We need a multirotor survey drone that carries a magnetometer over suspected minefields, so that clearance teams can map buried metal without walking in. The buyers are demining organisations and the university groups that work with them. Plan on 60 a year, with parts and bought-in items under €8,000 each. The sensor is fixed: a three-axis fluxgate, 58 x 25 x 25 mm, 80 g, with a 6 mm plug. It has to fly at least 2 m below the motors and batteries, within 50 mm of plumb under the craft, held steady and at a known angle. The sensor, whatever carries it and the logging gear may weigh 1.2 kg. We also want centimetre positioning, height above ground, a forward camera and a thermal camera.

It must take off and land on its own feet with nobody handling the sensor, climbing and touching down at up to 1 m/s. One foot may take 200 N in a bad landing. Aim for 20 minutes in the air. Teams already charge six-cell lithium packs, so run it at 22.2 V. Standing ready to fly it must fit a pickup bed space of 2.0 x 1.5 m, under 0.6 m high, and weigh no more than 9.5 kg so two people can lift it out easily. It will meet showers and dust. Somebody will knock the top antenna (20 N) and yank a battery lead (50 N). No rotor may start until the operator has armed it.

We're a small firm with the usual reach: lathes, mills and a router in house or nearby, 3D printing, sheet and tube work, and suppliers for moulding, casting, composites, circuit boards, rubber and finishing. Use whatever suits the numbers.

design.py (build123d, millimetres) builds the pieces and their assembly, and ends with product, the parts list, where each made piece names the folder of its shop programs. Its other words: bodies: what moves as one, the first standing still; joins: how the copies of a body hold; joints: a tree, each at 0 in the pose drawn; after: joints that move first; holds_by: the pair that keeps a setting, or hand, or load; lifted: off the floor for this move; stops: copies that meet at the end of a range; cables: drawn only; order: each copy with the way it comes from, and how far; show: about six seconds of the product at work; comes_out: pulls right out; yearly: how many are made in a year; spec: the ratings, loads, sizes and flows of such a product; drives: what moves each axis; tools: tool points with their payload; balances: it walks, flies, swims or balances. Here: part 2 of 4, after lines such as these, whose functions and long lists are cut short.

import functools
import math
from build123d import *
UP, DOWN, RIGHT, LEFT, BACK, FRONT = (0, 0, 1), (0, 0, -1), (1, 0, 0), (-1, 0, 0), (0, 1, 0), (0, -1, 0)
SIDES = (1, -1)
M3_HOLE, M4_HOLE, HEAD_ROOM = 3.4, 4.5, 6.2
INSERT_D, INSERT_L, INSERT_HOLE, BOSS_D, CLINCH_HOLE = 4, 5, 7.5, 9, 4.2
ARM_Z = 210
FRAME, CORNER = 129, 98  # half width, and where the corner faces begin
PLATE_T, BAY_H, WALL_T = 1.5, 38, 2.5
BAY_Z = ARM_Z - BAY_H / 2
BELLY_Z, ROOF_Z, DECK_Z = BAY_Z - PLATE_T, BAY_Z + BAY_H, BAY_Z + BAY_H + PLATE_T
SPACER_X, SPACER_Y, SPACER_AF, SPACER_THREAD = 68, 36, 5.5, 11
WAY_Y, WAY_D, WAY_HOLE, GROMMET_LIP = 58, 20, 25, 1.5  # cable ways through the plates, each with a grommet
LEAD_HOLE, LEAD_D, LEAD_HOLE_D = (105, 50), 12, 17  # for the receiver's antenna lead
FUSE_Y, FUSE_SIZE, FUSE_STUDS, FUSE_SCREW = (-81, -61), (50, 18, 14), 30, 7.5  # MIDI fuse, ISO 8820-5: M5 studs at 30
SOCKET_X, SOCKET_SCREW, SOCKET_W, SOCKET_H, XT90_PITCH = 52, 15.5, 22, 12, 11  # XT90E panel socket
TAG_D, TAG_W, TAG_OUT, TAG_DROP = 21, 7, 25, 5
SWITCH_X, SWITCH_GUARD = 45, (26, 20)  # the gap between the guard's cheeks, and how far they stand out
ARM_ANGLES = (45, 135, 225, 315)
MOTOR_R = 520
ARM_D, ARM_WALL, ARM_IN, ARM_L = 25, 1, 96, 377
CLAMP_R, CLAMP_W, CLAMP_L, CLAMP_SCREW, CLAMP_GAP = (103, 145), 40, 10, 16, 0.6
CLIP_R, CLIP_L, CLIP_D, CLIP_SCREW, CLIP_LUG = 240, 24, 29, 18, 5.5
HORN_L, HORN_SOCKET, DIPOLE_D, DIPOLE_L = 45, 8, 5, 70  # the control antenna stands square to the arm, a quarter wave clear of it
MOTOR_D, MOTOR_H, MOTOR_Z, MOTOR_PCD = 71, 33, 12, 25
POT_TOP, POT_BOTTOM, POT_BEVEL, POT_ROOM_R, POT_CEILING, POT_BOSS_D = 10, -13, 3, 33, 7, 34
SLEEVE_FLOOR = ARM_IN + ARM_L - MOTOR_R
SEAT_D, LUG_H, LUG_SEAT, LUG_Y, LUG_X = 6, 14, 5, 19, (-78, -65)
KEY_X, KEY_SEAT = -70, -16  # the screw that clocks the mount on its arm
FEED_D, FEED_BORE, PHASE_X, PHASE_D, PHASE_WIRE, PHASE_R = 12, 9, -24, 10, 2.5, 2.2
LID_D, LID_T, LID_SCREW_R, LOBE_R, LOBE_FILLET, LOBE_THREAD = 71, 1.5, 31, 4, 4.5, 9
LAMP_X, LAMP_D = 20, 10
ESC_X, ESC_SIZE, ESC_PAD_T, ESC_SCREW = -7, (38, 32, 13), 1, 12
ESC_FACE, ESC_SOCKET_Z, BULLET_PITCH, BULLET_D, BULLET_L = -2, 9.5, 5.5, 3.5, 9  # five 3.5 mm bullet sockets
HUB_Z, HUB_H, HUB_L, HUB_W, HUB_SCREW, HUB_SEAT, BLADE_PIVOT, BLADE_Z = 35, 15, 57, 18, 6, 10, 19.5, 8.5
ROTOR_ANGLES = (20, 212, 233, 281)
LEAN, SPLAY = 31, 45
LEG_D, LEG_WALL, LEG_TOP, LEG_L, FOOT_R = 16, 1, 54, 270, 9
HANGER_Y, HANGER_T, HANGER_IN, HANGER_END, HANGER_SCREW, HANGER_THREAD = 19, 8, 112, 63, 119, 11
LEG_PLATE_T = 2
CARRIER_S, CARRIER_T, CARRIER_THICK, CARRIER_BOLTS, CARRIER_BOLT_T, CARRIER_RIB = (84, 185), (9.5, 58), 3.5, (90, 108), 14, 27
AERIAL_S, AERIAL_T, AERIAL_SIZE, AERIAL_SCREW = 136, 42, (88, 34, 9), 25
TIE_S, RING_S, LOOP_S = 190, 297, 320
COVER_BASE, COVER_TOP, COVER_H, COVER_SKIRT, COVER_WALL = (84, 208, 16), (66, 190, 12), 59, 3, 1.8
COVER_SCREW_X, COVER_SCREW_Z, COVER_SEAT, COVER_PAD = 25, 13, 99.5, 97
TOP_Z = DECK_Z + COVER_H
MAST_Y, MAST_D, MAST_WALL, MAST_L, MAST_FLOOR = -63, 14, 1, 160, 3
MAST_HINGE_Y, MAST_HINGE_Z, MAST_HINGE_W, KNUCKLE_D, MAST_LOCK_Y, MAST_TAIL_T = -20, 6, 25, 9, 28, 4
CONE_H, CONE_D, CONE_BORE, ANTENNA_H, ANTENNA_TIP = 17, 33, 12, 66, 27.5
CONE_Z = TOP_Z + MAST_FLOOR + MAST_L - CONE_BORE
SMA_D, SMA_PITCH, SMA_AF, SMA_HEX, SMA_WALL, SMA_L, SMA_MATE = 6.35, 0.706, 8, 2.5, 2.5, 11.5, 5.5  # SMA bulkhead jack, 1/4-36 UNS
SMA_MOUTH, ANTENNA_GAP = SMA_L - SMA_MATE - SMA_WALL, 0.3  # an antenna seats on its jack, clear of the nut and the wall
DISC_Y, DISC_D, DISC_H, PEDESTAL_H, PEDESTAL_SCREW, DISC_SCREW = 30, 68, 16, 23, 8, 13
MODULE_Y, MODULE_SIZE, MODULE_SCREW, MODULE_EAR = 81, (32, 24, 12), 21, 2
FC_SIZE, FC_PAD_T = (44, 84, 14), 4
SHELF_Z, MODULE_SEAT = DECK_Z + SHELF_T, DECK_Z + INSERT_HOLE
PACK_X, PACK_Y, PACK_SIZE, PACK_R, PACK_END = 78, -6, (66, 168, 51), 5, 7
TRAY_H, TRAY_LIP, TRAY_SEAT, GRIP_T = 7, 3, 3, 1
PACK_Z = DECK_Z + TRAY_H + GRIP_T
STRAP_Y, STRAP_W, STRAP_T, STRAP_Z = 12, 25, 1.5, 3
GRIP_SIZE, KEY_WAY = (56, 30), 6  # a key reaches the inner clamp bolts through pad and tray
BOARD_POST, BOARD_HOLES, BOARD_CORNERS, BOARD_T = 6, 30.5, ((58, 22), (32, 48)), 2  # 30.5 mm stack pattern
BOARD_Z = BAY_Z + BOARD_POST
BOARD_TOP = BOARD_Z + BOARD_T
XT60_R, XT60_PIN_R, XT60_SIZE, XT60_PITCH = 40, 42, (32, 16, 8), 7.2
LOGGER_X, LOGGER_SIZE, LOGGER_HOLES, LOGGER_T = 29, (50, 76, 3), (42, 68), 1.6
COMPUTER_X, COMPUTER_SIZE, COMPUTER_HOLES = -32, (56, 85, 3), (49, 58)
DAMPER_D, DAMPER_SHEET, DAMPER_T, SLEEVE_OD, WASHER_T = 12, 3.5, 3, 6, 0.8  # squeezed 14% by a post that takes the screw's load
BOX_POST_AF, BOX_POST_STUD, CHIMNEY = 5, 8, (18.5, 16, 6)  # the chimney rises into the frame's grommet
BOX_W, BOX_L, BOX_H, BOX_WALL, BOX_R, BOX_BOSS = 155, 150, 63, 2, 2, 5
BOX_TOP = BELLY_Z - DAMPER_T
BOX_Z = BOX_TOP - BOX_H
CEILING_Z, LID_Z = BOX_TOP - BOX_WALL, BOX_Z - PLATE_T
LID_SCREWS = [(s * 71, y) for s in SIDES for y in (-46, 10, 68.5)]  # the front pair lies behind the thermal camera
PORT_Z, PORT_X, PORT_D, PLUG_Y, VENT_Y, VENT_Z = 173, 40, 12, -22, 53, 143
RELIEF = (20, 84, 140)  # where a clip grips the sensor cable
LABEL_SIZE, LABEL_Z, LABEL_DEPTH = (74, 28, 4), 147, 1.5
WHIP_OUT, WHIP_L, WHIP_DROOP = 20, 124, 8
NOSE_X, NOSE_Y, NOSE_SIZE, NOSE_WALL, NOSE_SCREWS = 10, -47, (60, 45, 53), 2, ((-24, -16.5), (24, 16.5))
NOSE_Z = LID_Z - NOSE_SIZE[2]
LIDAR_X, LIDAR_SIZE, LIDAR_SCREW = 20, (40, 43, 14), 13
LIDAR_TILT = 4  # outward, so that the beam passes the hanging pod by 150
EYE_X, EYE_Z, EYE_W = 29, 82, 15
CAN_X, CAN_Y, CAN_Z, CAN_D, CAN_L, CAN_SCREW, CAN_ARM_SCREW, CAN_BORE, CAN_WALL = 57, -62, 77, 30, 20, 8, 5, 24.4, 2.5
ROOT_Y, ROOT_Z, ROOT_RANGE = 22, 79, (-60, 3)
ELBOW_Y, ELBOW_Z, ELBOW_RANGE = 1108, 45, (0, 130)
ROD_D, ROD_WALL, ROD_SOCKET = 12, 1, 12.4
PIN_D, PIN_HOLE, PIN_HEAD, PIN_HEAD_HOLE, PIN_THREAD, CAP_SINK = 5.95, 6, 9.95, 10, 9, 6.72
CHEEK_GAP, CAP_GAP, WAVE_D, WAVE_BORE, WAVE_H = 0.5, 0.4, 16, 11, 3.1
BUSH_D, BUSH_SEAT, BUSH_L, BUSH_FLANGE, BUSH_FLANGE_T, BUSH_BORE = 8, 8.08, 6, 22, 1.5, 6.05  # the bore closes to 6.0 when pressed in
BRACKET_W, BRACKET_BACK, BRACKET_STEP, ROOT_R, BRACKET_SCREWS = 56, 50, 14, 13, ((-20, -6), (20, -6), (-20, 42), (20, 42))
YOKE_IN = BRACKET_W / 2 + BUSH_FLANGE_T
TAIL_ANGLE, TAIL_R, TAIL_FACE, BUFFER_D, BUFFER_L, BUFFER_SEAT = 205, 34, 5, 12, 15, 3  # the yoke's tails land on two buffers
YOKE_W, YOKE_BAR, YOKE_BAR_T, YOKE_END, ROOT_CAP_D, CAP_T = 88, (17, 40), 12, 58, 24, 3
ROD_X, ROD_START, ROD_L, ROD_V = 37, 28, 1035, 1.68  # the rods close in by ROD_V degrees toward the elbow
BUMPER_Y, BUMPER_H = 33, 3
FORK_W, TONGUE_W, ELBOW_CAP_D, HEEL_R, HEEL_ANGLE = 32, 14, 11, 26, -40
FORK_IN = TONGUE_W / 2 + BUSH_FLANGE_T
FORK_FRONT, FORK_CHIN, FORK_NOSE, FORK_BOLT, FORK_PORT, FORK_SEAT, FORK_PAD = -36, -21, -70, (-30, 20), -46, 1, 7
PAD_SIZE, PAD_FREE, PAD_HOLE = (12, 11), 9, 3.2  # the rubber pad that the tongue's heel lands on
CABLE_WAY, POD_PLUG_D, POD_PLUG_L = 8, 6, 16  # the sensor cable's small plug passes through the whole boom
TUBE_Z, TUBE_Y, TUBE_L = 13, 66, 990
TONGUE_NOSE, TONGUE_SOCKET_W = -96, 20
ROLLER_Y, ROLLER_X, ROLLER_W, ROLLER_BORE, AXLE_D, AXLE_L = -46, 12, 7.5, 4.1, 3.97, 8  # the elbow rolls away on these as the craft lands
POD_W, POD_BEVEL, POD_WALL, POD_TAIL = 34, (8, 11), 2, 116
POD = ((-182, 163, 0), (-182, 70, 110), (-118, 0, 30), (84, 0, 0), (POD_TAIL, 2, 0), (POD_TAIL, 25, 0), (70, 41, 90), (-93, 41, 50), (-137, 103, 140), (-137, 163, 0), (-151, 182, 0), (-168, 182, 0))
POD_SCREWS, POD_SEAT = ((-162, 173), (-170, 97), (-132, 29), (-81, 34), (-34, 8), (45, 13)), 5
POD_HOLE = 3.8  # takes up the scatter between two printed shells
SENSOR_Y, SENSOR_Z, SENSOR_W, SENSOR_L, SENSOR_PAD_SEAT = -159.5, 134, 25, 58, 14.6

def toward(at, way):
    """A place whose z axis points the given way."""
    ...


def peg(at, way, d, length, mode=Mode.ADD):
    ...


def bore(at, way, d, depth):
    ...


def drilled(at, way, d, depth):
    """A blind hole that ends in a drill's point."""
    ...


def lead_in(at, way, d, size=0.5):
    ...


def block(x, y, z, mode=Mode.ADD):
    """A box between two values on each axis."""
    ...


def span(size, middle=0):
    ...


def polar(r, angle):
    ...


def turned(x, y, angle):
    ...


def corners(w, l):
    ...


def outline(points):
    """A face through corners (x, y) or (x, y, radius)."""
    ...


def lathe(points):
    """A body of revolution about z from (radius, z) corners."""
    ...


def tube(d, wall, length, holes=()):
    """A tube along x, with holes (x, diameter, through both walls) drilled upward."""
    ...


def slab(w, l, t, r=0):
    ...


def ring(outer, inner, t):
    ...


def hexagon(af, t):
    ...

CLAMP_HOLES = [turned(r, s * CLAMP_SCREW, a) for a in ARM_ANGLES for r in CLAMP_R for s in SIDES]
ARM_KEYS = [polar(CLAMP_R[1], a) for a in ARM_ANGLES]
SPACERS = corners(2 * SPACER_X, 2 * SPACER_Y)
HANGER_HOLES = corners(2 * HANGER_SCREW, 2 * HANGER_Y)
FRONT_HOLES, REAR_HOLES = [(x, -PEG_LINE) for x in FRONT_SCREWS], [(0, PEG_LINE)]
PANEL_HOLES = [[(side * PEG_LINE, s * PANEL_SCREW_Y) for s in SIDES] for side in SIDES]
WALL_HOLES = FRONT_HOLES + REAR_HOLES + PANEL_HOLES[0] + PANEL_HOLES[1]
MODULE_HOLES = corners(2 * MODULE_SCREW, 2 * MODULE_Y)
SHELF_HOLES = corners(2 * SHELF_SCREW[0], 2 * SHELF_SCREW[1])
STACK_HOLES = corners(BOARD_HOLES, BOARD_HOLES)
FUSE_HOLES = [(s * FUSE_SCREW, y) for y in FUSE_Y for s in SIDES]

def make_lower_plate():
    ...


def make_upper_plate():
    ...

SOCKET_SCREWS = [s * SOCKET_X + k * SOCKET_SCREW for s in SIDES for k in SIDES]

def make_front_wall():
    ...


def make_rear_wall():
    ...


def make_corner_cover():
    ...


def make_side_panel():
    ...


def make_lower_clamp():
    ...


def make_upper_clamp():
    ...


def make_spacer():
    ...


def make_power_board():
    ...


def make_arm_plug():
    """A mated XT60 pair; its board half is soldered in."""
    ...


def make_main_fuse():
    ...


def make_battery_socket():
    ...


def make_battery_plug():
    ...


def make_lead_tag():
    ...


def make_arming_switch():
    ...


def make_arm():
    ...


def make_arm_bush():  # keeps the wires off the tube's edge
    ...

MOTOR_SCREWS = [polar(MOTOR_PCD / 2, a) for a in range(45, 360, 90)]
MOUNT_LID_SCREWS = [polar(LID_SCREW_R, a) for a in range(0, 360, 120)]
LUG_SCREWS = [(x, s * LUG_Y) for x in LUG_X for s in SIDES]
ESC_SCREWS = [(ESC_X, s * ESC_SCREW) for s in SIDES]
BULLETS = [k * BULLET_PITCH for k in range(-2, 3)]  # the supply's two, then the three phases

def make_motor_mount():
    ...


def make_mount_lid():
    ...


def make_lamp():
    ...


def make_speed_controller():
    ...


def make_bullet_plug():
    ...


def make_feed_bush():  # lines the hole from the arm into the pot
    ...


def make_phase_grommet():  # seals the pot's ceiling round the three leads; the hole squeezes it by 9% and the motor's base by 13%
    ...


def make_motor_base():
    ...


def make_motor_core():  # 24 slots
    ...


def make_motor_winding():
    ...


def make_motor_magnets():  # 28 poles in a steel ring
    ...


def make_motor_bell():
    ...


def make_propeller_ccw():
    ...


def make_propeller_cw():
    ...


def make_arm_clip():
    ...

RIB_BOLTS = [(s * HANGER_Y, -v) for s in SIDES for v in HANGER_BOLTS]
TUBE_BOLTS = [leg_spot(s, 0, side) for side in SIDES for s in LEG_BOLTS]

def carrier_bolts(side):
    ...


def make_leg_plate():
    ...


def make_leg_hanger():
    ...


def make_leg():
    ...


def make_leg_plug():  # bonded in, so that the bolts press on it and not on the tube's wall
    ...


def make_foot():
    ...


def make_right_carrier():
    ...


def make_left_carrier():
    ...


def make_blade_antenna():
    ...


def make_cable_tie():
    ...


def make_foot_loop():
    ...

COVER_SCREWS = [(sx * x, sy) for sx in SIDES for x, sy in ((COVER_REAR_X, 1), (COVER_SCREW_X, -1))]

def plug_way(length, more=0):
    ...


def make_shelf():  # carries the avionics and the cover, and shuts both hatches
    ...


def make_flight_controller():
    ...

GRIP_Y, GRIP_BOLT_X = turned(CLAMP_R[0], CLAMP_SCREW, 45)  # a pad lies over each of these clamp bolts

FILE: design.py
def make_right_tray():
    (w, l, _), x = PACK_SIZE, PACK_X
    with BuildPart() as tray:
        block(span(w, x), span(l + 2 * TRAY_LIP + 1, PACK_Y), (0, TRAY_H))
        fillet(tray.edges().filter_by(Axis.Z), 3)
        for s in SIDES:  # end lips
            with BuildSketch(Plane.XZ.offset(-PACK_Y - s * (l + TRAY_LIP + 1) / 2)):
                add(outline([(x - w / 2 + 3, TRAY_H), (x + w / 2 - 3, TRAY_H), (x + w / 2 - 10, TRAY_H + 7), (x - w / 2 + 10, TRAY_H + 7)]))
            extrude(amount=TRAY_LIP / 2, both=True)
        block(span(w, x), span(STRAP_W + 2, STRAP_Y), (0, STRAP_Z), Mode.SUBTRACT)
        block(span(w - 12, x), (-28, -6), (0, TRAY_H), Mode.SUBTRACT)  # lightening window
        for y in ((-90, -43), (43, 78)):  # hollow underneath, over the clamp bolts' heads
            block(span(w - 5, x), y, (0, TRAY_H - 2.5), Mode.SUBTRACT)
        for hx, hy in CLAMP_HOLES:
            bore((hx, hy, 0), UP, 8, TRAY_H - 2.5)
            bore((hx, hy, 0), UP, KEY_WAY, TRAY_H)
        for s in SIDES:
            bore((SPACER_X, s * SPACER_Y, 0), UP, M3_HOLE, TRAY_H)
            bore((SPACER_X, s * SPACER_Y, TRAY_SEAT), UP, 6.6, TRAY_H)
    return tray.part


def make_left_tray():
    return mirror(make_right_tray(), Plane.YZ)


def pack_body(inset):
    w, l, h = PACK_SIZE
    with BuildPart() as body:
        for s, end in ((-1, 1), (-1, 0), (1, 0), (1, 1)):  # the pack's ends draw in
            with BuildSketch(Plane.XZ.offset(s * (l / 2 - (inset if end else PACK_END)))):
                with Locations((0, h / 2 - 2 * end)):
                    RectangleRounded(w - 2 * inset - 5 * end, h - 2 * inset - 7 * end, PACK_R - inset + 3 * end)
        loft(ruled=True)
    return body.part


def make_cells():
    return pack_body(0.6)


def make_pack_sleeve():
    with BuildPart() as sleeve:
        add(pack_body(0))
        add(make_cells(), mode=Mode.SUBTRACT)
        with BuildSketch(Plane.XZ):  # the shrink sleeve is open at both ends
            with Locations((0, 24)):
                Ellipse(28, 17)
            add(outline([(-27.5, 4, 5), (27.5, 4, 5), (27.5, 24), (-27.5, 24)]))
        extrude(amount=PACK_SIZE[1], both=True, mode=Mode.SUBTRACT)
    return sleeve.part


def make_strap():
    w, top = PACK_SIZE[0] / 2, PACK_Z + PACK_SIZE[2] - DECK_Z
    with BuildPart() as strap:
        with BuildSketch(Plane.XZ):
            for t, mode in ((STRAP_T, Mode.ADD), (0, Mode.SUBTRACT)):
                add(outline([(-w - t, STRAP_Z - t, t), (w + t, STRAP_Z - t, t), (w + t, top + t, PACK_R + t), (-w - t, top + t, PACK_R + t)]), mode=mode)
            add(outline([(w + STRAP_T, 6), (w + 2 * STRAP_T + 1, 6), (w + 2 * STRAP_T + 1, top + 2 * STRAP_T + 1, PACK_R + 2 * STRAP_T + 1), (0, top + 2 * STRAP_T + 1),
                         (0, top + STRAP_T), (w + STRAP_T, top + STRAP_T, PACK_R + STRAP_T)]))  # the hook-and-loop overlap
        extrude(amount=STRAP_W / 2, both=True)
    return strap.part


def make_balance_plug():
    with BuildPart() as plug:
        block((0, 20), span(7), span(24))
        block((3, 17), span(5), span(29))
        block((17, 20), span(4), span(20), Mode.SUBTRACT)
    return plug.part


# ---- Payload box ----

LOGGER_SCREWS = [(LOGGER_X + x, y) for x, y in corners(*LOGGER_HOLES)]
COMPUTER_SCREWS = [(COMPUTER_X + x, y) for x, y in corners(*COMPUTER_HOLES)]
NOSE_HOLES = [(NOSE_X + x, NOSE_Y + y) for x, y in NOSE_SCREWS]
CAN_HOLES = [(CAN_X, CAN_Y + s * CAN_ARM_SCREW) for s in SIDES]
BRACKET_HOLES = [(x, ROOT_Y + y) for x, y in BRACKET_SCREWS]
CAN_LEAD = (56, -18)
LIDAR_SEAT = Pos(LIDAR_X - NOSE_X, 0, 0) * Rot(0, -LIDAR_TILT, 0)


def make_payload_box():
    front, right = -BOX_L / 2, BOX_W / 2
    with BuildPart() as box:
        add(Pos(0, 0, BOX_Z) * slab(BOX_W, BOX_L, BOX_H, BOX_R))
        block(span(BOX_W - 2 * BOX_WALL), span(BOX_L - 2 * BOX_WALL), (BOX_Z, CEILING_Z), Mode.SUBTRACT)
        for x, y in LID_SCREWS:
            block(span(BOSS_D + 1, x), span(BOSS_D + 1, y), (BOX_Z, BOX_Z + 10))
            bore((x, y, BOX_Z), UP, INSERT_D, INSERT_HOLE)
        for x, y in LOGGER_SCREWS + COMPUTER_SCREWS:
            peg((x, y, CEILING_Z), DOWN, 7.5, BOX_BOSS)
            bore((x, y, CEILING_Z - BOX_BOSS), UP, INSERT_D, BOX_BOSS + 1)
        for x, y in SPACERS:
            bore((x, y, BOX_TOP), DOWN, SLEEVE_OD + 1, BOX_WALL)
        x, y, z = RELIEF
        block(span(7, x), (-front, y + 3), span(8, z))
        bore((x, y, z - 4), UP, 3, 8)
        block(span(2.2, x), (y, y + 3), span(8, z), Mode.SUBTRACT)
        outer, inner, rise = CHIMNEY
        peg((0, WAY_Y, BOX_TOP), UP, outer, rise)
        bore((0, WAY_Y, CEILING_Z), UP, inner, BOX_WALL + rise)
        block(span(LABEL_SIZE[0]), (front, front + BOX_WALL + LABEL_DEPTH), span(LABEL_SIZE[1], LABEL_Z))
        with BuildSketch(Plane.XZ.offset(-front)):  # recess for the type label
            with Locations((0, LABEL_Z)):
                RectangleRounded(*LABEL_SIZE)
        extrude(amount=-LABEL_DEPTH, taper=40, mode=Mode.SUBTRACT)
        peg((-PORT_X, front, PORT_Z), BACK, 14, SMA_WALL + SMA_HEX)
        with BuildSketch(Plane.XZ.offset(-front - SMA_WALL)):
            with Locations((-PORT_X, PORT_Z)):
                RegularPolygon(SMA_AF / 2 + 0.15, 6, major_radius=False)
        extrude(amount=-SMA_HEX, mode=Mode.SUBTRACT)
        bore((-PORT_X, front, PORT_Z), BACK, 6.6, SMA_WALL)
        for at, way in (((PORT_X, front, PORT_Z), BACK), ((right, PLUG_Y, PORT_Z), LEFT), ((right, VENT_Y, VENT_Z), LEFT)):
            bore(at, way, PORT_D + 0.3, BOX_WALL)  # M12 panel holes
    return box.part


def make_box_post():  # holds its spacer to the lower plate, and carries the box's dampers
    length = BOX_WALL + 2 * DAMPER_T
    with BuildPart() as post:
        add(hexagon(BOX_POST_AF, length))
        peg((0, 0, 0), DOWN, 3, BOX_POST_STUD)  # M3
        bore((0, 0, length), DOWN, 3, 6)
    return post.part


def make_box_lid():
    with BuildPart() as lid:
        with BuildSketch():
            RectangleRounded(BOX_W, BOX_L, BOX_R)
            for places, d in ((LID_SCREWS + NOSE_HOLES + CAN_HOLES + BRACKET_HOLES, M3_HOLE), ([(NOSE_X, NOSE_Y)], WAY_HOLE), ([CAN_LEAD], LEAD_HOLE_D)):
                with Locations(*places):
                    Circle(d / 2, mode=Mode.SUBTRACT)
        extrude(amount=PLATE_T)
    return lid.part


def make_logger_board():
    w, l, r = LOGGER_SIZE
    with BuildPart() as board:
        add(slab(w, l, LOGGER_T, r))
        for x, y in corners(*LOGGER_HOLES):
            bore((x, y, 0), UP, 3.2, LOGGER_T)
    return board.part


def make_computer():
    w, l, r = COMPUTER_SIZE
    with BuildPart() as computer:
        add(slab(w, l, 1.6, r))
        block(span(26), span(26, -4), (1.6, 12))  # heat sink
        for x in range(-10, 11, 4):
            block(span(2, x), span(26, -4), (5, 12), Mode.SUBTRACT)
        for x in (-12, 12):
            block(span(15, x), (24, l / 2), (1.6, 15))  # supply, serial and USB sockets
        block(span(5, 24.5), span(46), (1.6, 10))  # header
        block(span(30), (-l / 2, -34), (1.6, 9))
        for x, y in corners(*COMPUTER_HOLES):
            bore((x, y, 0), UP, 3.2, 1.6)
    return computer.part


def make_vent():
    return lathe([(0, -9), (PORT_D / 2, -9), (PORT_D / 2, 0), (9.5, 0), (9.5, 1.5, 1), (0, 2)])


def make_sensor_socket():
    with BuildPart() as socket:
        add(lathe([(0, -11), (PORT_D / 2, -11), (PORT_D / 2, 0), (8, 0), (8, 2), (PORT_D / 2, 2), (PORT_D / 2, 10), (0, 10)]))
    return socket.part


def make_sensor_plug():
    with BuildPart() as plug:
        add(lathe([(PORT_D / 2, 0), (7.5, 0, 0.5), (7.5, 8, 0.5), (6, 8), (6, 10), (6.7, 10), (6.7, 19), (4.5, 23), (4.5, 30), (0, 30), (0, 7), (PORT_D / 2, 7)]))
        block(span(14), span(5), (24, 29))  # cable clamp
    return plug.part


def make_whip_antenna():
    way, out = Vector(-math.cos(math.radians(WHIP_DROOP)), -math.sin(math.radians(WHIP_DROOP)), 0), WHIP_OUT - SMA_MOUTH
    with BuildPart() as antenna:
        peg((0, 0, 0), UP, 10, out - 1)
        with Locations((0, 0, out)):
            Sphere(6.2)
        add(toward((0, 0, out), way) * lathe([(0, 0), (5.3, 0), (5.3, 30), (3.8, WHIP_L, 3), (0, WHIP_L)]))
        bore((0, 0, 0), UP, SMA_D, SMA_MATE)
    return antenna.part


def make_nose():
    """The housing under the box for the altimeter and the front camera; its floor slopes, to aim the altimeter."""
    w, l, h = NOSE_SIZE
    with BuildPart() as room:
        block(span(w - 2 * NOSE_WALL), span(l - 2 * NOSE_WALL), (-5, h))
        split(bisect_by=Plane(LIDAR_SEAT).offset(NOSE_WALL))
    with BuildPart() as nose:
        add(Pos(0, 0, -5) * slab(w, l, h + 5, 3))
        split(bisect_by=Plane(LIDAR_SEAT))
        add(room.part, mode=Mode.SUBTRACT)
        for x, y in NOSE_SCREWS:
            block(span(BOSS_D, x), span(BOSS_D, y), (h - 10, h))
            bore((x, y, h), DOWN, INSERT_D, INSERT_HOLE)
        for x, z in ((span(w - 10), (26, h - 5)), ((5 - w / 2, 7), (4, 22))):  # recessed panels
            block(x, (-l / 2, 0.8 - l / 2), z, Mode.SUBTRACT)
        block(span(EYE_W + 0.5, EYE_X - NOSE_X), (-l / 2, NOSE_WALL - l / 2), span(EYE_W + 0.5, EYE_Z - NOSE_Z), Mode.SUBTRACT)
        add(LIDAR_SEAT * Pos(0, 2, -1) * Rot(0, 0, 90) * plug_way(NOSE_WALL + 2), mode=Mode.SUBTRACT)
        for s in SIDES:
            add(LIDAR_SEAT * Pos(s * LIDAR_SCREW, 2, -1) * Solid.make_cylinder(M3_HOLE / 2, NOSE_WALL + 2), mode=Mode.SUBTRACT)
    return nose.part


def make_altimeter():
    w, l, h = LIDAR_SIZE
    with BuildPart() as lidar:
        add(Pos(0, 0, -h) * slab(w, l, h, 2))
        peg((5, -4, -h), DOWN, 22, 2.5)
        bore((5, -4, -h - 2.5), UP, 18, 1)
        for s in SIDES:
            bore((s * LIDAR_SCREW, 2, 0), DOWN, 3, 7.5)  # M3
    return lidar.part


def make_front_camera():
    with BuildPart() as camera:
        block(span(EYE_W), span(EYE_W), (0, NOSE_WALL + 1))
        block(span(EYE_W + 2), span(EYE_W + 2), (-8, 0))
        bore((0, 0, NOSE_WALL + 1), DOWN, 2.5, 1)
    return camera.part


def make_camera_arm():
    drop = LID_Z - CAN_Z
    with BuildPart() as arm:
        peg((0, -CAN_L / 2, 0), BACK, CAN_D, CAN_L)
        fillet(arm.edges().filter_by(GeomType.CIRCLE), 1)
        block(span(9), span(CAN_L - 2), (0, drop))
        block(span(13), span(CAN_L), (drop - 3, drop))
        bore((0, -CAN_L / 2, 0), BACK, CAN_BORE, CAN_L - CAN_WALL)
        add(Pos(0, CAN_L / 2, 0) * Rot(90, 0, 90) * plug_way(CAN_WALL), mode=Mode.SUBTRACT)
        for s in SIDES:
            bore((s * CAN_SCREW, CAN_L / 2, 0), FRONT, M3_HOLE, CAN_WALL)
            bore((0, s * CAN_ARM_SCREW, drop), DOWN, INSERT_D, INSERT_HOLE)
    return arm.part


def make_thermal_camera():
    r, l = CAN_BORE / 2 - 0.2, CAN_L - CAN_WALL
    with BuildPart() as camera:
        add(lathe([(0, 0), (r - 0.5, 0), (r, 0.5), (r, l), (8, l), (7, l - 0.6), (0, l - 0.6)]))
        for s in SIDES:
            bore((s * CAN_SCREW, 0, 0), UP, 3, 7)  # M3
    return camera.part


# ---- Boom: each hinge piece is built about its pin ----

def tail_spot(along, across, angle=0):
    """(y, z) of a place on the yoke's tail, with the boom at that angle; across is toward the buffer."""
    return turned(along, -across, TAIL_ANGLE + angle)


def buffer_seat(side):
    """The floor of a buffer's pocket; z points at the tail."""
    floor, face = (Vector(side * ROD_X, *tail_spot(TAIL_R, TAIL_FACE + rise, ROOT_RANGE[0])) for rise in (BUFFER_L, 0))
    return toward(floor, face - floor)


def make_root_bracket():
    top, bar = LID_Z - ROOT_Z, YOKE_BAR_T / 2
    with BuildPart() as bracket:
        with BuildSketch(Plane.YZ):
            Circle(ROOT_R)
            add(outline([(-ROOT_R, 0), (ROOT_R, 0), (ROOT_R, BRACKET_STEP, 3), (BRACKET_BACK - 9, BRACKET_STEP, 2), (BRACKET_BACK - 9, top - 9), (BRACKET_BACK, top - 4), (BRACKET_BACK, top), (-ROOT_R, top)]))
        extrude(amount=BRACKET_W / 2, both=True)
        block(span(BRACKET_W - 12), (-ROOT_R + 3, BRACKET_BACK - 12), (BRACKET_STEP + 3, top), Mode.SUBTRACT)  # hollow
        inner, outer = (tail_spot(TAIL_R + s * (BUFFER_D / 2 + 3), TAIL_FACE + BUFFER_L - BUFFER_SEAT, ROOT_RANGE[0]) for s in (-1, 1))
        for s in SIDES:  # wings that back the buffers against the lid
            with BuildSketch(Plane.YZ.offset(s * (BRACKET_W / 2 - 6))):
                add(outline([outer, inner, (6, top - 5), (6, top), (outer[0], top)]))
            extrude(amount=s * (ROD_X + BUFFER_D / 2 + 8 - BRACKET_W / 2))
            add(buffer_seat(s) * Solid.make_cylinder(BUFFER_D / 2 + 0.2, BUFFER_SEAT + 1), mode=Mode.SUBTRACT)
        add(Rot(ROOT_RANGE[1], 0, 0) * Pos(0, BUMPER_Y, bar + BUMPER_H) * slab(14, 14, 4.5, 3))  # the bumper's seat
        for x, y in BRACKET_SCREWS:
            block(span(BOSS_D, x), span(BOSS_D, y), (BRACKET_STEP + 1 if y < 0 else top - 9, top))
            bore((x, y, top), DOWN, INSERT_D, INSERT_HOLE)
        bore((-BRACKET_W / 2, 0, 0), RIGHT, 6.6, BRACKET_W)
        for s in SIDES:
            bore((s * BRACKET_W / 2, 0, 0), (-s, 0, 0), BUSH_D, BUSH_L + 0.5)
            lead_in((s * BRACKET_W / 2, 0, 0), (-s, 0, 0), BUSH_D, 0.4)
    return bracket.part


def rod_line(side, along):
    """A point on the axis of an upper rod, from the root pin."""
    x, y = turned(0, along, side * ROD_V)
    return Vector(side * ROD_X + x, ROD_START + y, 0)


def rod_way(side):
    return rod_line(side, 1) - rod_line(side, 0)


def cheek_bores(width, inside):
    """What both forks share: the left cheek has the spring's seat and a friction ring, the right one takes the pin's head."""
    with BuildPart() as bores:
        peg((-width / 2, 0, 0), RIGHT, PIN_HOLE, width / 2)
        peg((-width / 2, 0, 0), RIGHT, WAVE_D + 0.5, WAVE_H - CAP_GAP)
        peg((-inside, 0, 0), LEFT, WAVE_D, 0.5)
        peg((0, 0, 0), RIGHT, PIN_HEAD_HOLE, width / 2)
        for x, d in ((width / 2, PIN_HEAD_HOLE), (-inside - 0.5, PIN_HOLE)):
            add(toward((x, 0, 0), LEFT) * Solid.make_cone(d / 2 + 0.4, d / 2, 0.4))
    return bores.part


def make_root_yoke():
    tip = TAIL_R + BUFFER_D / 2 + 1
    with BuildPart() as yoke:
        for s, inside in ((-1, YOKE_IN), (1, YOKE_IN + CHEEK_GAP)):
            with BuildSketch(Plane.YZ.offset(s * inside)):
                Circle(ROOT_R)
                add(outline([(0, 1 - ROOT_R), (YOKE_BAR[1], -7), (YOKE_BAR[1], 7), (0, ROOT_R - 1)]))
                add(outline([tail_spot(0, TAIL_FACE), (*tail_spot(tip, TAIL_FACE), 1), (*tail_spot(tip, -3), 4), tail_spot(0, 1 - ROOT_R)]))
            extrude(amount=s * (YOKE_W / 2 - inside))
        block(span(2 * YOKE_IN + 4), YOKE_BAR, span(YOKE_BAR_T))
        for s in SIDES:
            add(toward(rod_line(s, 0), rod_way(s)) * lathe([(0, -12), (6, -12), (8.5, -6), (8.5, YOKE_END - ROD_START - 1), (7.5, YOKE_END - ROD_START), (0, YOKE_END - ROD_START)]))
            bore(rod_line(s, 0), rod_way(s), ROD_SOCKET, YOKE_END)
            lead_in(rod_line(s, YOKE_END - ROD_START), -rod_way(s), ROD_SOCKET, 0.4)
        block(span(CABLE_WAY, ROD_X), (ROD_START - 17, ROD_START + 1), (-ROOT_R, CABLE_WAY / 2), Mode.SUBTRACT)  # the cable's way in
        add(cheek_bores(YOKE_W, YOKE_IN), mode=Mode.SUBTRACT)
    return yoke.part


def pin_lengths(width, inside):
    """From the pin's small end to its shoulder, and over all."""
    return CAP_GAP + width / 2 + inside, width + 2 * CAP_GAP


def hinge_pin(shoulder, length):
    r, head = PIN_D / 2, PIN_HEAD / 2
    with BuildPart() as pin:
        add(lathe([(0, 0), (r - 0.4, 0), (r, 0.4), (r, shoulder), (head - 0.4, shoulder), (head, shoulder + 0.4), (head, length - 0.4), (head - 0.4, length), (0, length)]))
        drilled((0, 0, 0), UP, 3, PIN_THREAD)  # M3
        drilled((0, 0, length), DOWN, 3, PIN_THREAD)
    return pin.part


def make_root_pin():
    return hinge_pin(*pin_lengths(YOKE_W, YOKE_IN))


def make_elbow_pin():
    return hinge_pin(*pin_lengths(FORK_W, FORK_IN))


def pin_cap(d):
    return lathe([(M3_HOLE / 2, 0), (d / 2, 0), (d / 2, CAP_T - 1), (d / 2 - 1, CAP_T), (CAP_SINK / 2, CAP_T), (M3_HOLE / 2, CAP_T - (CAP_SINK - M3_HOLE) / 2)])


def make_root_cap():
    return pin_cap(ROOT_CAP_D)


def make_elbow_cap():
    return pin_cap(ELBOW_CAP_D)


def make_bush():
    r = BUSH_SEAT / 2
    return lathe([(BUSH_BORE / 2, -BUSH_L), (r - 0.3, -BUSH_L), (r, 0.5 - BUSH_L), (r, 0), (BUSH_FLANGE / 2, 0), (BUSH_FLANGE / 2, BUSH_FLANGE_T - 0.6), (BUSH_FLANGE / 2 - 0.6, BUSH_FLANGE_T),
                  (BUSH_BORE / 2 + 0.3, BUSH_FLANGE_T), (BUSH_BORE / 2, BUSH_FLANGE_T - 0.3)])


def make_upper_rod():
    return tube(ROD_D, ROD_WALL, ROD_L)


def make_lower_tube():
    return tube(ROD_D, ROD_WALL, TUBE_L)


def pad_blank():
    (w, h), length = PAD_SIZE, PAD_SIZE[1] / 2 - FORK_BOLT[0]
    with BuildPart() as blank:
        with BuildSketch():
            add(outline([(0, -h / 2), (length, -h / 2, 3), (length, h / 2, 3), (0, h / 2)]))
        extrude(amount=w)
    return blank.part


def make_elbow_pad():
    with BuildPart() as pad:
        add(pad_blank())
        bore((-FORK_BOLT[0], 0, 0), UP, PAD_HOLE, PAD_SIZE[0])
    return pad.part


PAD_SEAT = Location(Plane((PAD_SIZE[0] / 2, 0, FORK_BOLT[1]), FRONT, LEFT))


def make_elbow_fork():
    rods, roof = ROOT_Z - ELBOW_Z, HEEL_R + 0.7
    shift = Vector(0, ROOT_Y - ELBOW_Y, rods)
    with BuildPart() as fork:
        with BuildSketch(Plane.YZ):
            add(outline([(FORK_NOSE, rods - 8.5), (FORK_FRONT - 3, rods - 8.5, 4), (FORK_FRONT - 3, 10), (FORK_FRONT, FORK_CHIN), (-4, -31, 24), (24, -14, 26), (24, 22, 36), (-3, rods + 8.5, 30), (FORK_NOSE, rods + 8.5)]))
        extrude(amount=FORK_W / 2, both=True)
        with BuildSketch(Plane.YZ.offset(-FORK_IN)):  # the tongue's room
            Circle(ROOT_R)
            add(outline([(-PAD_FREE, 6), (-PAD_FREE, roof), (40, roof), (40, -40), (FORK_FRONT, -40), (FORK_FRONT, FORK_CHIN), (FORK_FRONT + FORK_PAD, FORK_CHIN), (-ROOT_R, 3)]))
        extrude(amount=2 * FORK_IN + CHEEK_GAP, mode=Mode.SUBTRACT)
        add(PAD_SEAT * pad_blank(), mode=Mode.SUBTRACT)
        bore(rod_line(1, ROD_L) + shift, -rod_way(1), ROD_SOCKET, 60)
        bore(rod_line(1, ROD_L) + shift, rod_way(1), CABLE_WAY, 60)
        bore(rod_line(-1, ROD_L - 60) + shift, rod_way(-1), ROD_SOCKET, 120)  # the second rod is pushed through from behind
        bore((-FORK_W / 2, *FORK_BOLT), RIGHT, M3_HOLE, FORK_W)
        add(cheek_bores(FORK_W, FORK_IN), mode=Mode.SUBTRACT)
        for s in SIDES:
            bore((s * FORK_W / 2, *FORK_BOLT), (-s, 0, 0), 8.5, FORK_SEAT)
            bore((s * FORK_W / 2, FORK_PORT, rods), (-s, 0, 0), 6, FORK_SEAT)  # the rod's adhesive is pressed in here
            bore((s * FORK_W / 2, FORK_PORT, rods), (-s, 0, 0), 2, 6)
    return fork.part


def make_elbow_tongue():
    axis, end = TUBE_Z - ELBOW_Z, TUBE_Y + TUBE_L - ELBOW_Y
    with BuildPart() as tongue:
        with BuildSketch(Plane.YZ):
            Circle(ROOT_R - 1)
            add(outline([(0, 0), (-9, 5), (FORK_FRONT + FORK_PAD + 1.5, FORK_CHIN), (FORK_FRONT - 8, FORK_CHIN), (FORK_FRONT - 8, axis - 9), (FORK_FRONT + 12, axis - 9, 12),
                         *[polar(HEEL_R, HEEL_ANGLE - a) for a in (35, 0)]]))
        extrude(amount=TONGUE_W / 2, both=True)
        with BuildSketch(Plane.YZ):  # the tube's socket
            add(outline([(TONGUE_NOSE, axis - 9), (FORK_FRONT, axis - 9, 6), (FORK_FRONT, FORK_CHIN), (FORK_FRONT - 22, FORK_CHIN), (TONGUE_NOSE, axis + 9)]))
        extrude(amount=TONGUE_SOCKET_W / 2, both=True)
        peg((-ROLLER_X, ROLLER_Y, axis), RIGHT, BOSS_D + 1, 2 * ROLLER_X)
        bore((0, end, axis), FRONT, ROD_SOCKET, end - TONGUE_NOSE)
        lead_in((0, TONGUE_NOSE, axis), BACK, ROD_SOCKET, 0.4)
        bore((0, end, axis), BACK, CABLE_WAY, HEEL_R - end)
        bore((-TONGUE_W / 2, 0, 0), RIGHT, BUSH_D, TONGUE_W)
        for s in SIDES:
            lead_in((s * TONGUE_W / 2, 0, 0), (-s, 0, 0), BUSH_D, 0.4)
            bore((s * ROLLER_X, ROLLER_Y, axis), (-s, 0, 0), INSERT_D, INSERT_L + 1.5)
    return tongue.part

def make_roller():
    """The elbow lands on a pair, and rolls away as the boom folds."""
    r, hole = TUBE_Z, ROLLER_BORE / 2
    return lathe([(hole, 0), (r, 0, 1.5), (r, ROLLER_W, 1.5), (hole, ROLLER_W)])


def make_roller_axle():
    with BuildPart() as axle:
        add(lathe([(0, -INSERT_L), (1.2, -INSERT_L), (1.5, 0.3 - INSERT_L), (1.5, 0), (AXLE_D / 2, 0), (AXLE_D / 2, AXLE_L), (3.5, AXLE_L), (3.5, AXLE_L + 2.7), (3.2, AXLE_L + 3), (0, AXLE_L + 3)]))
        hex_socket(AXLE_L + 3, 2, 1.8)
    return axle.part


def pod_body(inset):
    with BuildPart() as body:
        with BuildSketch(Plane.YZ):
            add(outline(POD))
            if inset:
                offset(amount=-inset, kind=Kind.INTERSECTION)
        extrude(amount=POD_W / 2 - inset)
        chamfer(body.edges().group_by(Axis.X)[-1], POD_BEVEL[1] - 0.7 * inset, POD_BEVEL[0] - 0.5 * inset, reference=body.faces().sort_by(Axis.X)[-1])
    return body.part


@functools.cache
def pod_half():
    """What both shells share: skin, screw bosses, the tube's socket and the sensor's cradle."""
    with BuildPart() as room:
        add(pod_body(POD_WALL))
        for y, z in POD_SCREWS:
            bore((0, y, z), RIGHT, BOSS_D, POD_W)
        block((0, 8), (TUBE_Y - 3, POD_TAIL), (0, TUBE_Z + 8), Mode.SUBTRACT)
        block((0, POD_W), (POD_TAIL - 14, POD_TAIL), (0, 50), Mode.SUBTRACT)
        for s in SIDES:
            block((0, POD_W), (-190, -120), span(8, SENSOR_Z + s * SENSOR_L / 2), Mode.SUBTRACT)
        block((SENSOR_PAD_SEAT, POD_W), span(SENSOR_W - 5, SENSOR_Y), span(SENSOR_L, SENSOR_Z), Mode.SUBTRACT)
    with BuildPart() as half:
        add(pod_body(0))
        add(room.part, mode=Mode.SUBTRACT)
        add(Pos(0, SENSOR_Y, SENSOR_Z - SENSOR_L / 2 - 0.25) * slab(SENSOR_W + 0.5, SENSOR_W + 0.5, SENSOR_L + 0.5, 3), mode=Mode.SUBTRACT)
        bore((0, SENSOR_Y, SENSOR_Z), DOWN, POD_PLUG_D + 4, SENSOR_L / 2 + 5)
        bore((0, TUBE_Y, TUBE_Z), BACK, ROD_SOCKET, POD_TAIL)
        bore((0, TUBE_Y, TUBE_Z + 1), FRONT, CABLE_WAY, 4)
    return half.part


def make_right_pod():
    with BuildPart() as shell:
        add(pod_half())
        for y, z in POD_SCREWS:
            bore((0, y, z), RIGHT, POD_HOLE, POD_W)
            bore((POD_SEAT, y, z), RIGHT, HEAD_ROOM, POD_W)
    return shell.part


def make_left_pod():
    with BuildPart() as shell:
        add(mirror(pod_half(), Plane.YZ, mode=Mode.PRIVATE))
        for y, z in POD_SCREWS:
            bore((0, y, z), LEFT, INSERT_D, INSERT_HOLE)
    return shell.part


def make_fluxgate():
    with BuildPart() as sensor:
        add(Pos(0, 0, -SENSOR_L / 2) * slab(SENSOR_W, SENSOR_W, SENSOR_L, 3))
        peg((0, 0, -SENSOR_L / 2), DOWN, POD_PLUG_D + 3, 3)  # socket
        bore((0, 0, -SENSOR_L / 2 - 3), UP, POD_PLUG_D - 1, 5)
    return sensor.part


def make_pod_plug():
    r = POD_PLUG_D / 2
    return lathe([(0, 5), (r - 0.8, 5), (r - 0.48, 4.7), (r - 0.48, 0), (r, 0), (r, 9 - POD_PLUG_L), (r - 1, 5 - POD_PLUG_L), (0, 5 - POD_PLUG_L)])


# ---- Standard parts ----

def hex_socket(top, af, depth):
    add(Solid.extrude(Face(Wire.make_polygon([(*polar(af / math.sqrt(3), a), top) for a in range(0, 360, 60)])), (0, 0, -depth)), mode=Mode.SUBTRACT)


@functools.cache
def make_screw(kind, d, length):
    """Button head (ISO 7380), cap head (ISO 4762) or countersunk (ISO 10642)."""
    shank = [(0, -length), (0.39 * d, -length), (d / 2, 0.12 * d - length)]
    head, top, af = {"button": ([(d / 2, 0), (0.95 * d, 0), (0.95 * d, 0.08 * d), (0.75 * d, 0.42 * d, 0.5 * d), (0.42 * d, 0.55 * d)], 0.55 * d, 0.65 * d),
                     "cap": ([(d / 2, 0), (0.75 * d + 0.5, 0), (0.75 * d + 0.5, 0.9 * d), (0.65 * d + 0.5, d)], d, 0.8 * d),
                     "sunk": ([(d / 2, -0.62 * d), (1.12 * d, 0)], 0, 0.65 * d)}[kind]
    with BuildPart() as screw:
        add(lathe(shank + head + [(0, top)]))
        hex_socket(top, af, 0.4 * d)
    return screw.part


@functools.cache
def make_nut(d, af, h, collar=0):
    with BuildPart() as nut:
        with BuildSketch():
            RegularPolygon(af / 2, 6, major_radius=False)
        extrude(amount=h)
        if collar:
            add(lathe([(0, h), (af / 2 - 0.15, h), (af / 2 - 0.15, h + collar, 0.7), (0, h + collar)]))
        bore((0, 0, 0), UP, d, h + collar)
    return nut.part


def make_insert():
    return lathe([(1.5, 0), (INSERT_D / 2, 0), (INSERT_D / 2, -INSERT_L), (1.5, -INSERT_L)])


def make_clinch_nut():
    return lathe([(1.5, -0.9), (CLINCH_HOLE / 2, -0.9), (CLINCH_HOLE / 2, 0), (3.15, 0), (3.15, 1.5), (1.5, 1.5)])


def make_bumper():
    return lathe([(0, 0), (5, 0), (4.2, -BUMPER_H), (0, -BUMPER_H)])


def make_buffer():
    return lathe([(0, 0), (BUFFER_D / 2, 0), (BUFFER_D / 2, BUFFER_L, 1), (0, BUFFER_L)])


def make_receiver_antenna():
    return lathe([(0, 0), (DIPOLE_D / 2, 0), (DIPOLE_D / 2, DIPOLE_L, 1.5), (0, DIPOLE_L)])


def make_heat_pad():
    return slab(ESC_SIZE[0] - 2, 2 * ESC_SCREW - 7, ESC_PAD_T, 2)


def make_grip_pad():
    with BuildPart() as pad:
        add(slab(*GRIP_SIZE, GRIP_T, 3))
        bore((GRIP_BOLT_X - PACK_X, 0, 0), UP, KEY_WAY, GRIP_T)
    return pad.part


def make_damping_pad():
    return slab(FC_SIZE[0] - 4, FC_SIZE[1] - 14, FC_PAD_T, 4)


def make_sensor_pad():  # squeezed by 30%
    return slab(SENSOR_L - 12, SENSOR_W - 7, 3, 2)


def make_box_damper():
    return ring(DAMPER_D, SLEEVE_OD, DAMPER_SHEET)


def make_grommet(inner, hole):
    r, rim, top = hole / 2, hole / 2 + GROMMET_LIP, PLATE_T + GROMMET_LIP
    return lathe([(inner / 2, -GROMMET_LIP, 1), (rim, -GROMMET_LIP, 1.5), (rim, 0), (r, 0), (r, PLATE_T), (rim, PLATE_T), (rim, top, 1.5), (inner / 2, top, 1)])


# ---- Where things go ----

ARMS = [Rot(0, 0, a) * Pos(0, 0, ARM_Z) for a in ARM_ANGLES]
MOUNTS = [arm * Pos(MOTOR_R, 0, 0) for arm in ARMS]
MOTORS = [mount * Pos(0, 0, MOTOR_Z) for mount in MOUNTS]
ROTORS = [Pos(*polar(MOTOR_R, a), ARM_Z + MOTOR_Z) * Rot(0, 0, turn) for a, turn in zip(ARM_ANGLES, ROTOR_ANGLES)]
CLAMPS = [arm * Pos(r, 0, 0) * Location(Plane.YZ) for arm in ARMS for r in CLAMP_R]
CORNERS = [Pos(0, 0, ARM_Z) * turn for turn in (Rot(180, 0, 0), Rot(0, 0, 180), Rot(0, 180, 0), Rot(0, 0, 0))]
CLIP = ARMS[0] * Pos(CLIP_R, 0, 0)
FLANKS = [Rot(0, 0, 0), Rot(0, 0, 180)]
SLOPES = [flank * Location(Plane((FRAME, 0, ARM_Z), BACK, (math.cos(math.radians(LEAN)), 0, math.sin(math.radians(LEAN))))) for flank in FLANKS]
LEGS = [slope * Rot(0, 0, side * SPLAY - 90) for slope in SLOPES for side in (-1, 1)]  # right front, right rear, left rear, left front
CARRIERS = [(LEGS[0], 1), (LEGS[3], -1)]
ALONG = Rot(0, 90, 0)  # turns a round piece's z onto x
MAST, DISC = Pos(0, MAST_Y, TOP_Z), Pos(0, DISC_Y, TOP_Z)
PACKS = [Pos(s * PACK_X, PACK_Y, PACK_Z) for s in SIDES]
SOCKETS = [Pos(s * SOCKET_X, -FRAME, ARM_Z) * Rot(90, 0, 0) for s in SIDES]
SWITCH = Pos(SWITCH_X, FRAME, ARM_Z) * Rot(-90, 0, 0)
BALANCE_PLUGS = [Pos(14, -112, 274) * Rot(0, 12, 180), Pos(-47, -142, 246) * Rot(0, 62, 20)]
HANGING = Pos(0, 0, CEILING_Z - BOX_BOSS) * Rot(0, 180, 0)
FRONT_PORTS = [Pos(s * PORT_X, -BOX_L / 2, PORT_Z) * Rot(90, 0, 0) for s in SIDES]
SIDE_PORTS = [Pos(BOX_W / 2, y, z) * ALONG for y, z in ((VENT_Y, VENT_Z), (PLUG_Y, PORT_Z))]
ROOT, ELBOW = Pos(0, ROOT_Y, ROOT_Z), Pos(0, ELBOW_Y, ELBOW_Z)
PAD_BOLT, ROLLERS = ELBOW * Pos(0, *FORK_BOLT), ELBOW * Pos(0, ROLLER_Y, TUBE_Z - ELBOW_Z)
ALTIMETER = Pos(NOSE_X, NOSE_Y, NOSE_Z) * LIDAR_SEAT
JACKS = [Pos(0, MAST_Y, CONE_Z + CONE_H - SMA_WALL), FRONT_PORTS[1] * Pos(0, 0, -SMA_WALL)]
ESC_Z = POT_BOTTOM + ESC_PAD_T
POD_PLUG_Z = SENSOR_Z - SENSOR_L / 2 - 3


def both_ends(hinge, x):
    return [hinge * toward((s * x, 0, 0), (s, 0, 0)) for s in SIDES]


def level(points, z, way, on=Pos()):
    return [on * toward((x, y, z), way) for x, y in points]


def leg_bolts(k):
    return RIB_BOLTS + TUBE_BOLTS + carrier_bolts(1 if k else -1)


COVER_SPOTS = lambda y: [toward((x, s * y, DECK_Z + COVER_SCREW_Z), (0, s, 0)) for x, s in COVER_SCREWS]
PEDESTAL_HOLES = [(0, DISC_Y + s * PEDESTAL_SCREW) for s in SIDES]
PLATE_W = LEG_D / 2 + LEG_PLATE_T

# Fasteners: piece, then what each set of copies is for. Heads point along z of their place.
# Bolts have nylon-insert nuts; every other screw carries a locking patch to DIN 267-28
FASTENERS = {
    "Button screw M3x5": {f"mount key {k}": level([(KEY_X, 0)], KEY_SEAT, DOWN, m) for k, m in enumerate(MOUNTS)},
    "Button screw M3x6": {
        "wall feet": level(WALL_HOLES, BELLY_Z, DOWN), "wall tops": level(WALL_HOLES, DECK_Z, UP), "lid": level(LID_SCREWS, LID_Z, DOWN), "fuses": level(FUSE_HOLES, BELLY_Z, DOWN),
        "logger": level(LOGGER_SCREWS, CEILING_Z - BOX_BOSS - LOGGER_T, DOWN), "computer": level(COMPUTER_SCREWS, CEILING_Z - BOX_BOSS - 1.6, DOWN),
        "nose": level(NOSE_HOLES, BOX_Z, UP), "camera arm": level(CAN_HOLES, BOX_Z, UP), "bracket": level(BRACKET_HOLES, BOX_Z, UP),
        "pedestal": level(PEDESTAL_HOLES, TOP_Z - COVER_WALL, DOWN), "shelf": level(SHELF_HOLES, SHELF_Z, UP), "box": level(SPACERS, CEILING_Z - DAMPER_T - WASHER_T, DOWN),
        **{f"controller {k}": level(ESC_SCREWS, POT_BOTTOM - LID_T, DOWN, m) for k, m in enumerate(MOUNTS)}},
    "Button screw M3x8": {
        "clamps": level(CLAMP_HOLES, BELLY_Z, DOWN), "cover": COVER_SPOTS(COVER_SEAT), "modules": level(MODULE_HOLES, MODULE_SEAT + MODULE_EAR, UP),
        "disc": level([(s * DISC_SCREW, 0) for s in SIDES], PEDESTAL_H - 3, DOWN, DISC),
        "altimeter": level([(s * LIDAR_SCREW, 2) for s in SIDES], NOSE_WALL, UP, ALTIMETER),
        "thermal camera": [toward((CAN_X + s * CAN_SCREW, CAN_Y + CAN_L / 2, CAN_Z), BACK) for s in SIDES],
        **{f"blade {k}": level([(AERIAL_S + s * AERIAL_SCREW, t * AERIAL_T) for s in SIDES], LEG_D / 2 - CARRIER_THICK, DOWN, leg) for k, (leg, t) in enumerate(CARRIERS)}},
    "Black screw M3x8": {"sockets": [toward((x, -FRAME - 3, ARM_Z), FRONT) for x in SOCKET_SCREWS],
                         **{f"mount lid {k}": level(MOUNT_LID_SCREWS, POT_BOTTOM - LID_T, DOWN, m) for k, m in enumerate(MOUNTS)}},
    "Button screw M3x10": {"arm keys": level(ARM_KEYS, BELLY_Z, DOWN)},
    "Button screw M3x12": {"trays": level(SPACERS, DECK_Z + TRAY_SEAT, UP)},
    "Button screw M3x16": {"board": level(STACK_HOLES, BELLY_Z, DOWN), "clip": level([(0, -CLIP_SCREW)], CLIP_LUG, UP, CLIP)},
    "Button screw M3x25": {f"legs {k}": level(leg_bolts(k), PLATE_W, UP, slope) for k, slope in enumerate(SLOPES)},
    "Button screw M3x30": {"clamp bolts": level(CLAMP_HOLES, DECK_Z, UP), "mast hinge": [MAST * toward((MAST_HINGE_W / 2, MAST_HINGE_Y, MAST_HINGE_Z), RIGHT)]},
    "Cap screw M3x12": {f"sleeve {k}": level(LUG_SCREWS, LUG_SEAT, UP, m) for k, m in enumerate(MOUNTS)},
    "Cap screw M3x16": {f"propeller {k}": level([(s * HUB_SCREW, 0) for s in SIDES], HUB_Z + HUB_SEAT, UP, r) for k, r in enumerate(ROTORS)},
    "Button screw M4x10": {"hanger tops": level(HANGER_HOLES, DECK_Z, UP), "hanger feet": level(HANGER_HOLES, BELLY_Z, DOWN),
                           **{f"motor {k}": level(MOTOR_SCREWS, POT_CEILING, DOWN, m) for k, m in enumerate(MOUNTS)}},
    "Cap fixing M3x10": {"root": both_ends(ROOT, YOKE_W / 2 + CAP_GAP + CAP_T), "elbow": both_ends(ELBOW, FORK_W / 2 + CAP_GAP + CAP_T)},
    "Brass screw M3x10": {"pod": [toward((POD_SEAT, y, z), RIGHT) for y, z in POD_SCREWS]},
    "Rod bolt M3x35": {"pad": both_ends(PAD_BOLT, FORK_W / 2 - FORK_SEAT)[:1]},
    "Boom nut M3": {"pad": both_ends(PAD_BOLT, FORK_W / 2 - FORK_SEAT)[1:]},
    "Lock nut M3": {
        **{f"legs {k}": level(leg_bolts(k), -PLATE_W, DOWN, slope) for k, slope in enumerate(SLOPES)},
        "board": level(STACK_HOLES, BOARD_TOP, UP), "clip": level([(0, -CLIP_SCREW)], -CLIP_LUG, DOWN, CLIP),
        "mast hinge": [MAST * toward((-MAST_HINGE_W / 2, MAST_HINGE_Y, MAST_HINGE_Z), LEFT)]},
    "Panel nut M12": {"ports": [port * Pos(0, 0, -BOX_WALL) * Rot(180, 0, 0) for port in (FRONT_PORTS[0], *SIDE_PORTS)]},
    "Clinch nut M3": {"shelf": level(SHELF_HOLES, ROOF_Z, DOWN)},
    "Insert M3": {
        "sockets": [toward((x, -FRAME, ARM_Z), FRONT) for x in SOCKET_SCREWS],
        **{name: level(holes, BAY_Z, DOWN) + level(holes, ROOF_Z, UP)
           for name, holes in (("front wall", FRONT_HOLES), ("rear wall", REAR_HOLES), ("panel 1", PANEL_HOLES[0]), ("panel 2", PANEL_HOLES[1]))},
        "shelf": COVER_SPOTS(COVER_PAD) + level(MODULE_HOLES, MODULE_SEAT, UP), "cover": level([(0, MAST_LOCK_Y)], 0, UP, MAST), "pedestal": level(PEDESTAL_HOLES, TOP_Z, DOWN),
        "box": level(LID_SCREWS, BOX_Z, DOWN) + level(LOGGER_SCREWS + COMPUTER_SCREWS, CEILING_Z - BOX_BOSS, DOWN),
        "nose": level(NOSE_HOLES, LID_Z, UP), "camera arm": level(CAN_HOLES, LID_Z, UP), "bracket": level(BRACKET_HOLES, LID_Z, UP),
        "pod": [toward((0, y, z), RIGHT) for y, z in POD_SCREWS], "tongue": both_ends(ROLLERS, ROLLER_X)},
}


def places(piece):
    return [place for use in FASTENERS[piece].values() for place in use]


def fasteners(piece, use):
    """The names and places of one set of fasteners."""
    uses = list(FASTENERS[piece])
    first = sum(len(FASTENERS[piece][u]) for u in uses[:uses.index(use)]) + 1
    return {f"{piece}-{first + k}": place for k, place in enumerate(FASTENERS[piece][use])}


def copies(piece, spots):
    return [place * piece for place in spots]


if __name__ == "__main__":
    assembly = Compound(children=[
        Pos(0, 0, BELLY_Z) * make_lower_plate(),  # Lower plate-1
        Pos(0, 0, ROOF_Z) * make_upper_plate(),  # Upper plate-1
        Pos(0, 0, ARM_Z) * make_front_wall(),  # Front wall-1
        Pos(0, 0, ARM_Z) * Rot(0, 0, 180) * make_rear_wall(),  # Rear wall-1
        *copies(make_corner_cover(), CORNERS),  # Corner cover
        *copies(make_side_panel(), [flank * Pos(0, 0, ARM_Z) for flank in FLANKS]),  # Side panel
        *copies(make_lower_clamp(), CLAMPS),  # Lower clamp
        *copies(make_upper_clamp(), [clamp * Rot(0, 0, 180) for clamp in CLAMPS]),  # Upper clamp
        *copies(make_spacer(), level(SPACERS, BAY_Z, UP)),  # Spacer
        *copies(ring(SLEEVE_OD, 3.2, BOARD_POST), level(STACK_HOLES, BAY_Z, UP)),  # Board sleeve
        Pos(0, 0, BOARD_Z) * make_power_board(),  # Power board-1
        *copies(make_arm_plug(), [Rot(0, 0, a) * Pos(XT60_R, 0, BOARD_TOP) for a in ARM_ANGLES]),  # Arm plug
        *copies(make_main_fuse(), [Pos(0, y, BAY_Z) for y in FUSE_Y]),  # Main fuse
        *copies(make_grommet(WAY_D, WAY_HOLE), [Pos(0, WAY_Y, BELLY_Z), Pos(0, WAY_Y, ROOF_Z), Pos(NOSE_X, NOSE_Y, LID_Z)]),  # Large grommet
        *copies(make_grommet(LEAD_D, LEAD_HOLE_D), [Pos(*LEAD_HOLE, BELLY_Z), Pos(*CAN_LEAD, LID_Z)]),  # Small grommet
        *copies(make_battery_socket(), SOCKETS),  # Battery socket
        *copies(make_battery_plug(), [socket * Pos(0, 0, 3) for socket in SOCKETS]),  # Battery plug
        *copies(make_lead_tag(), [socket * Pos(0, -TAG_DROP, TAG_OUT) for socket in SOCKETS]),  # Lead tag
        SWITCH * Pos(0, 0, -WALL_T) * make_arming_switch(),  # Arming switch-1
        SWITCH * make_nut(6, 10, 3.2),  # Switch nut-1
        *copies(make_arm(), [arm * Pos(ARM_IN, 0, 0) for arm in ARMS]),  # Arm
        *copies(make_arm_bush(), [arm * Pos(ARM_IN, 0, 0) * ALONG for arm in ARMS]),  # Arm bush
        *copies(make_motor_mount(), MOUNTS),  # Motor mount
        *copies(make_mount_lid(), [m * Pos(0, 0, POT_BOTTOM - LID_T) for m in MOUNTS]),  # Mount lid
        *copies(make_lamp(), [m * Pos(LAMP_X, 0, POT_BOTTOM) for m in MOUNTS]),  # Status lamp
        *copies(make_heat_pad(), [m * Pos(ESC_X, 0, POT_BOTTOM) for m in MOUNTS]),  # Heat pad
        *copies(make_speed_controller(), [m * Pos(ESC_X, 0, ESC_Z) for m in MOUNTS]),  # Speed controller
        *copies(make_bullet_plug(), [m * Pos(ESC_X + ESC_FACE, y, ESC_Z + ESC_SOCKET_Z) * ALONG for m in MOUNTS for y in BULLETS]),  # Bullet plug
        *copies(make_feed_bush(), [m * Pos(SLEEVE_FLOOR, 0, 0) * ALONG for m in MOUNTS]),  # Feed bush
        *copies(make_phase_grommet(), [m * Pos(PHASE_X, 0, POT_CEILING) for m in MOUNTS]),  # Phase grommet
        *copies(make_motor_base(), MOTORS),  # Motor base
        *copies(make_motor_core(), MOTORS),  # Motor stator
        *copies(make_motor_winding(), MOTORS),  # Motor winding
        *copies(ring(16, 11.4, 5), [m * Pos(0, 0, z) for m in MOTORS for z in (2, 21)]),  # Motor bearing outer
        *copies(ring(11.2, 8, 5), [r * Pos(0, 0, z) for r in ROTORS for z in (2, 21)]),  # Motor bearing inner
        *copies(make_motor_magnets(), ROTORS),  # Motor rotor
        *copies(make_motor_bell(), ROTORS),  # Motor bell
        *copies(make_propeller_ccw(), [r * Pos(0, 0, HUB_Z) for r in ROTORS[::2]]),  # Propeller CCW
        *copies(make_propeller_cw(), [r * Pos(0, 0, HUB_Z) for r in ROTORS[1::2]]),  # Propeller CW
        CLIP * make_arm_clip(),  # Arm clip-1
        CLIP * toward((0, HORN_L - HORN_SOCKET, 0), BACK) * make_receiver_antenna(),  # Receiver antenna-1
        *copies(make_leg_hanger(), [flank * Pos(0, s * HANGER_Y, ARM_Z) * Rot(90, 0, 0) for flank in FLANKS for s in SIDES]),  # Leg hanger
        *copies(make_leg_plate(), [slope * Pos(0, 0, w) for slope in SLOPES for w in (-PLATE_W, LEG_D / 2)]),  # Leg plate
        *copies(make_leg(), [leg * Pos(LEG_TOP, 0, 0) for leg in LEGS]),  # Leg
        *copies(make_leg_plug(), [leg * Pos(LEG_TOP, 0, 0) for leg in LEGS]),  # Leg plug
        *copies(make_foot(), [leg * Pos(LEG_TOP + LEG_L, 0, 0) * ALONG for leg in LEGS]),  # Foot
        LEGS[0] * make_right_carrier(),  # Right antenna carrier-1
        LEGS[3] * make_left_carrier(),  # Left antenna carrier-1
        *copies(make_blade_antenna(), [leg * Pos(AERIAL_S, t * AERIAL_T, LEG_D / 2) for leg, t in CARRIERS]),  # Blade antenna
        *copies(make_cable_tie(), [LEGS[k] * Pos(s, 0, 0) * ALONG * Rot(0, 0, a) for k, s, a in ((0, TIE_S, -25), (3, TIE_S, -60), (0, RING_S, 50))]),  # Cable tie
        *copies(make_foot_loop(), [LEGS[k] * Pos(LOOP_S, 0, 0) * ALONG * Rot(0, 0, a) for k, a in ((1, 115), (2, -100))]),  # Foot loop
        Pos(0, 0, DECK_Z) * make_shelf(),  # Avionics shelf-1
        Pos(0, 0, SHELF_Z) * make_damping_pad(),  # Damping pad-1
        Pos(0, 0, SHELF_Z + FC_PAD_T) * make_flight_controller(),  # Flight controller-1
